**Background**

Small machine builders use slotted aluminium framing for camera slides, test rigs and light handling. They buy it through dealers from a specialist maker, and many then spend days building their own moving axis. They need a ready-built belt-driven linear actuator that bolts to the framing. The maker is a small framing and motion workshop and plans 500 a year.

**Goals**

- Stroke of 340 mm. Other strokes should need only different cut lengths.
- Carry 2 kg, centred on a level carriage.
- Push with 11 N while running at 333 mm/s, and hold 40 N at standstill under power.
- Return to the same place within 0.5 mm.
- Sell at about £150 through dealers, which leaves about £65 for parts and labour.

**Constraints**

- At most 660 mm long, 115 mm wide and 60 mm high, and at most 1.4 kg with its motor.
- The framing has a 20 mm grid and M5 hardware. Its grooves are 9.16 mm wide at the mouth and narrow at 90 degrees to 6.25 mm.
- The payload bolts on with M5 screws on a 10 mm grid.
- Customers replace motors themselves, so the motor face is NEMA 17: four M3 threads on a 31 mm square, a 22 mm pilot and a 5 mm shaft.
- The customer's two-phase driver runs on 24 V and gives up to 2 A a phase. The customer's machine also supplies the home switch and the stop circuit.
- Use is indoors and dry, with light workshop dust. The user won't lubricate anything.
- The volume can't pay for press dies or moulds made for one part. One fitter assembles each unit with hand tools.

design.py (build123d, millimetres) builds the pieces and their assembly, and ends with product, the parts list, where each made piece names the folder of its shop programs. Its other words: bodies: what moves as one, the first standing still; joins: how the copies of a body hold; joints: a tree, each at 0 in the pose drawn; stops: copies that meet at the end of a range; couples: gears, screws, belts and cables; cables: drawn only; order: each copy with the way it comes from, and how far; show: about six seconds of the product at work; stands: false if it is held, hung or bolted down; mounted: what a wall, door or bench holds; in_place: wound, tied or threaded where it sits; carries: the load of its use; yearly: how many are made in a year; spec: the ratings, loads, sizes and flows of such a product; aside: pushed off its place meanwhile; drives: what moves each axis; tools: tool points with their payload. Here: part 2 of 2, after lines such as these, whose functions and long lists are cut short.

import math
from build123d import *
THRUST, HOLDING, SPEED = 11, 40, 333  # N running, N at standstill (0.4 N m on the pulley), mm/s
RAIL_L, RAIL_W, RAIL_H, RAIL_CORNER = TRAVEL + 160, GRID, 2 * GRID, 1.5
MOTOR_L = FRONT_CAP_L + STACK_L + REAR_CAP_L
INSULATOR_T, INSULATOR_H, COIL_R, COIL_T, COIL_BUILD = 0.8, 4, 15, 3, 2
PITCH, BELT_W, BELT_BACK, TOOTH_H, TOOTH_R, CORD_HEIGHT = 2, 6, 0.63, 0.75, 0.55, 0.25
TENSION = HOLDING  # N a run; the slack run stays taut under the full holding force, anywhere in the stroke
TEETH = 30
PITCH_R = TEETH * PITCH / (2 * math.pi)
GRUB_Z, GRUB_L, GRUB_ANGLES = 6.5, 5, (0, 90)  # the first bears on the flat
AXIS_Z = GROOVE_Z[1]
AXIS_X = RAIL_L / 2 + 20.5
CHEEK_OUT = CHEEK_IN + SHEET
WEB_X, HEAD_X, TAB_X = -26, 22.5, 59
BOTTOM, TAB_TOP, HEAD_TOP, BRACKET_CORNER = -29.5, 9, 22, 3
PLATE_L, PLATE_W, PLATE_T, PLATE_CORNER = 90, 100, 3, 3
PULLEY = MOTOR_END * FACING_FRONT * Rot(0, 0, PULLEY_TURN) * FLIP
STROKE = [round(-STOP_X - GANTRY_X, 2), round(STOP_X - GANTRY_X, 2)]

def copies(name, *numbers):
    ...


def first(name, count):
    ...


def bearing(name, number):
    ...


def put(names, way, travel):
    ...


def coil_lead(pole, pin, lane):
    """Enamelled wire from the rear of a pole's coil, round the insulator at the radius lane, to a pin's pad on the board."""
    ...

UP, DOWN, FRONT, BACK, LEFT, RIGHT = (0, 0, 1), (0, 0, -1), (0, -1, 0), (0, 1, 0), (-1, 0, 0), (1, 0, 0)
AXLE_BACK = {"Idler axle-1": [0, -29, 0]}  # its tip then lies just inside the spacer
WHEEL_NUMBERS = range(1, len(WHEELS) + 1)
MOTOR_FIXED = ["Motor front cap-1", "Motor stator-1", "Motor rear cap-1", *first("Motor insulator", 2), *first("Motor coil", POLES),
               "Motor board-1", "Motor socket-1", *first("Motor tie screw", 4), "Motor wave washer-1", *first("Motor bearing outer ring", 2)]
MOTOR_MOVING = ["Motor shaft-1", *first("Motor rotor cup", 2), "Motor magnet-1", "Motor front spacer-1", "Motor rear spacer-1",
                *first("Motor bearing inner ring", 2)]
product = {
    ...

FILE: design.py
    # Supply: 24 V DC, 2 A, to the machine's own step and direction driver, which stands in its cabinet with the stop button.
    # The driver's four-core lead plugs into the motor's socket, the actuator's only connector (2 A a pin).
    # Phase A, 1.68 A: pins 3 and 6, through poles 0, 6, 4 and 2. Phase B, 1.68 A: pins 1 and 4, through poles 7, 5, 3 and 1.
    # There is no brake, encoder, sensor or fan, and no cable moves.
    # Of the windings' wire only the four leads are drawn, without the links from coil to coil
    "cables": [coil_lead(0, 3, COIL_R + 1.5), coil_lead(2, 6, COIL_R + 2.4), coil_lead(-1, 1, COIL_R + 1.5), coil_lead(1, 4, COIL_R + 1)],
    "order": [
        *[{"group": f"wheel {n}", "steps": [
            {"put": [f"Wheel-{n}"]}, put(bearing("Wheel", 2 * n - 1), UP, 10), put([f"Shim-{n}"], DOWN, 10), put(bearing("Wheel", 2 * n), DOWN, 10),
        ]} for n in WHEEL_NUMBERS],
        {"group": "gantry", "steps": [
            {"put": ["Gantry plate-1"]},
            put(first("Eccentric spacer", 2), DOWN, 10),
            put(first("Wheel bolt", 4), UP, 35),
            put(first("Plain spacer", 2), DOWN, 30),
            put(copies("Shim", 5, 6, 7, 8), DOWN, 25),
            *[put([f"@wheel {n}"], DOWN, 25) for n in WHEEL_NUMBERS],
            put(first("Lock nut", 4), DOWN, 12),
        ]},
        {"group": "motor end", "steps": [
            {"put": ["Motor bracket-1"]},
            put(["Pulley-1"], UP, 40),
            put(MOTOR_FIXED + MOTOR_MOVING, BACK, 30),
            # motor screws and grub screws go in with medium thread locker; the key reaches the first through the near cheek
            {"put": copies("Motor screw", 2, 4), "path": [[0, -8, 0], [0, 0, 15]]},
            {"put": copies("Motor screw", 1, 3), "path": [[0, -8, 0], [0, 0, -25]]},
            *[put([f"Grub screw-{n}"], (PULLEY * Rot(0, 0, angle)).x_axis.direction, 35) for n, angle in zip((1, 2), GRUB_ANGLES)],
        ]},
        {"group": "idler", "steps": [
            {"put": ["Idler-1"]}, put(bearing("Idler", 1), FRONT, 10), put(["Idler bush-1"], BACK, 10), put(bearing("Idler", 2), BACK, 10),
        ]},
        {"group": "idler end", "steps": [
            {"put": ["Idler bracket-1"]},
            put(["Washer-17"], FRONT, 10), put(["Idler axle-1"], FRONT, 45),
            # the axle is drawn back through the near boss, and takes up the spacer and then the idler, so that nothing is let go loose
            {"put": ["Idler spacer-1"], "path": [[0, 10, 0], [0, 0, 30]], "aside": AXLE_BACK},
            {"put": ["@idler"], "path": [[0, 2, 0], [0, 0, 40]], "aside": AXLE_BACK},
            # sleeve and nut go on from outside; they clamp the bearings to the near boss alone, at 2 N m
            put(["Idler sleeve-1"], BACK, 25), put(["Lock nut-5"], BACK, 15),
        ]},
        {"put": ["Rail-1"]},
        # the belt is fed straight through the cavity of the bare rail, and a tail hangs from each end
        {"put": ["Belt-1"], "in_place": "threaded"},
        # the gantry rolls on with its eccentrics wide; they are then turned in until the wheels grip, and clamped
        put(["@gantry"], RIGHT, RAIL_L / 2 + PLATE_L / 2),
        put(copies("Tee nut", 3, 4, 7, 8), LEFT, 40), put(copies("Tee nut", 1, 2, 5, 6), LEFT, 20),
        put(copies("Tee nut", 11, 12, 15, 16), RIGHT, 40), put(copies("Tee nut", 9, 10, 13, 14), RIGHT, 20),
        # before each end unit slides on, its tail is passed up through the open U, between the web and the pulley or idler
        put(["@motor end"], LEFT, 50),
        put(copies("Washer", 1, 2, 3, 4), FRONT, 10), put(copies("Rail screw", 1, 2, 3, 4), FRONT, 15),
        put(copies("Washer", 5, 6, 7, 8), BACK, 10), put(copies("Rail screw", 5, 6, 7, 8), BACK, 15),
        put(["@idler end"], RIGHT, 50),
        # these eight screws stay loose until the belt is tied
        put(copies("Washer", 9, 10, 11, 12), BACK, 10), put(copies("Rail screw", 9, 10, 11, 12), BACK, 15),
        put(copies("Washer", 13, 14, 15, 16), FRONT, 10), put(copies("Rail screw", 13, 14, 15, 16), FRONT, 15),
        {"put": first("Belt end", 2), "in_place": "threaded"},
        {"put": first("Cable tie", 2), "in_place": "tied"},
        # last, a spring balance in the web's holes pulls the idler bracket out with twice TENSION, and its screws are tightened
    ],
    "show": [
        {"move": {"travel": STROKE[1] - 5}, "seconds": 1},
        {"move": {"travel": STROKE[0] + 5}, "seconds": 2},
        {"move": {"travel": -100}, "seconds": 0.8},
        {"move": {"travel": 100}, "seconds": 1.2},
        {"move": {"travel": 0}, "seconds": 1},
    ],
    "stands": False,
    "mounted": ["Rail-1"],  # bolted to the machine by its free grooves
    "spec": {
        "grams": 1200,
        "size": [2 * (AXIS_X - WEB_X), PLATE_W / 2 + CHEEK_OUT + MOTOR_L, AXIS_Z + HEAD_TOP],
        "mates": [["Motor bracket-1", "NEMA 17"]],
        "volts": 24,
        "loads": [{"on": "Pulley-1", "newtons": 2 * TENSION + HOLDING, "way": RIGHT, "at": [-AXIS_X, 0, AXIS_Z]},  # both runs, and the holding force
                  {"on": "Idler-1", "newtons": 2 * (TENSION + HOLDING), "way": LEFT, "at": [AXIS_X, 0, AXIS_Z]}],
        "work": [{"drive": "motor", "by": "motor", "out": "travel", "travel": TEETH * PITCH, "newtons": THRUST, "rated": round(HOLDING * PITCH_R)}],  # one turn
    },
}
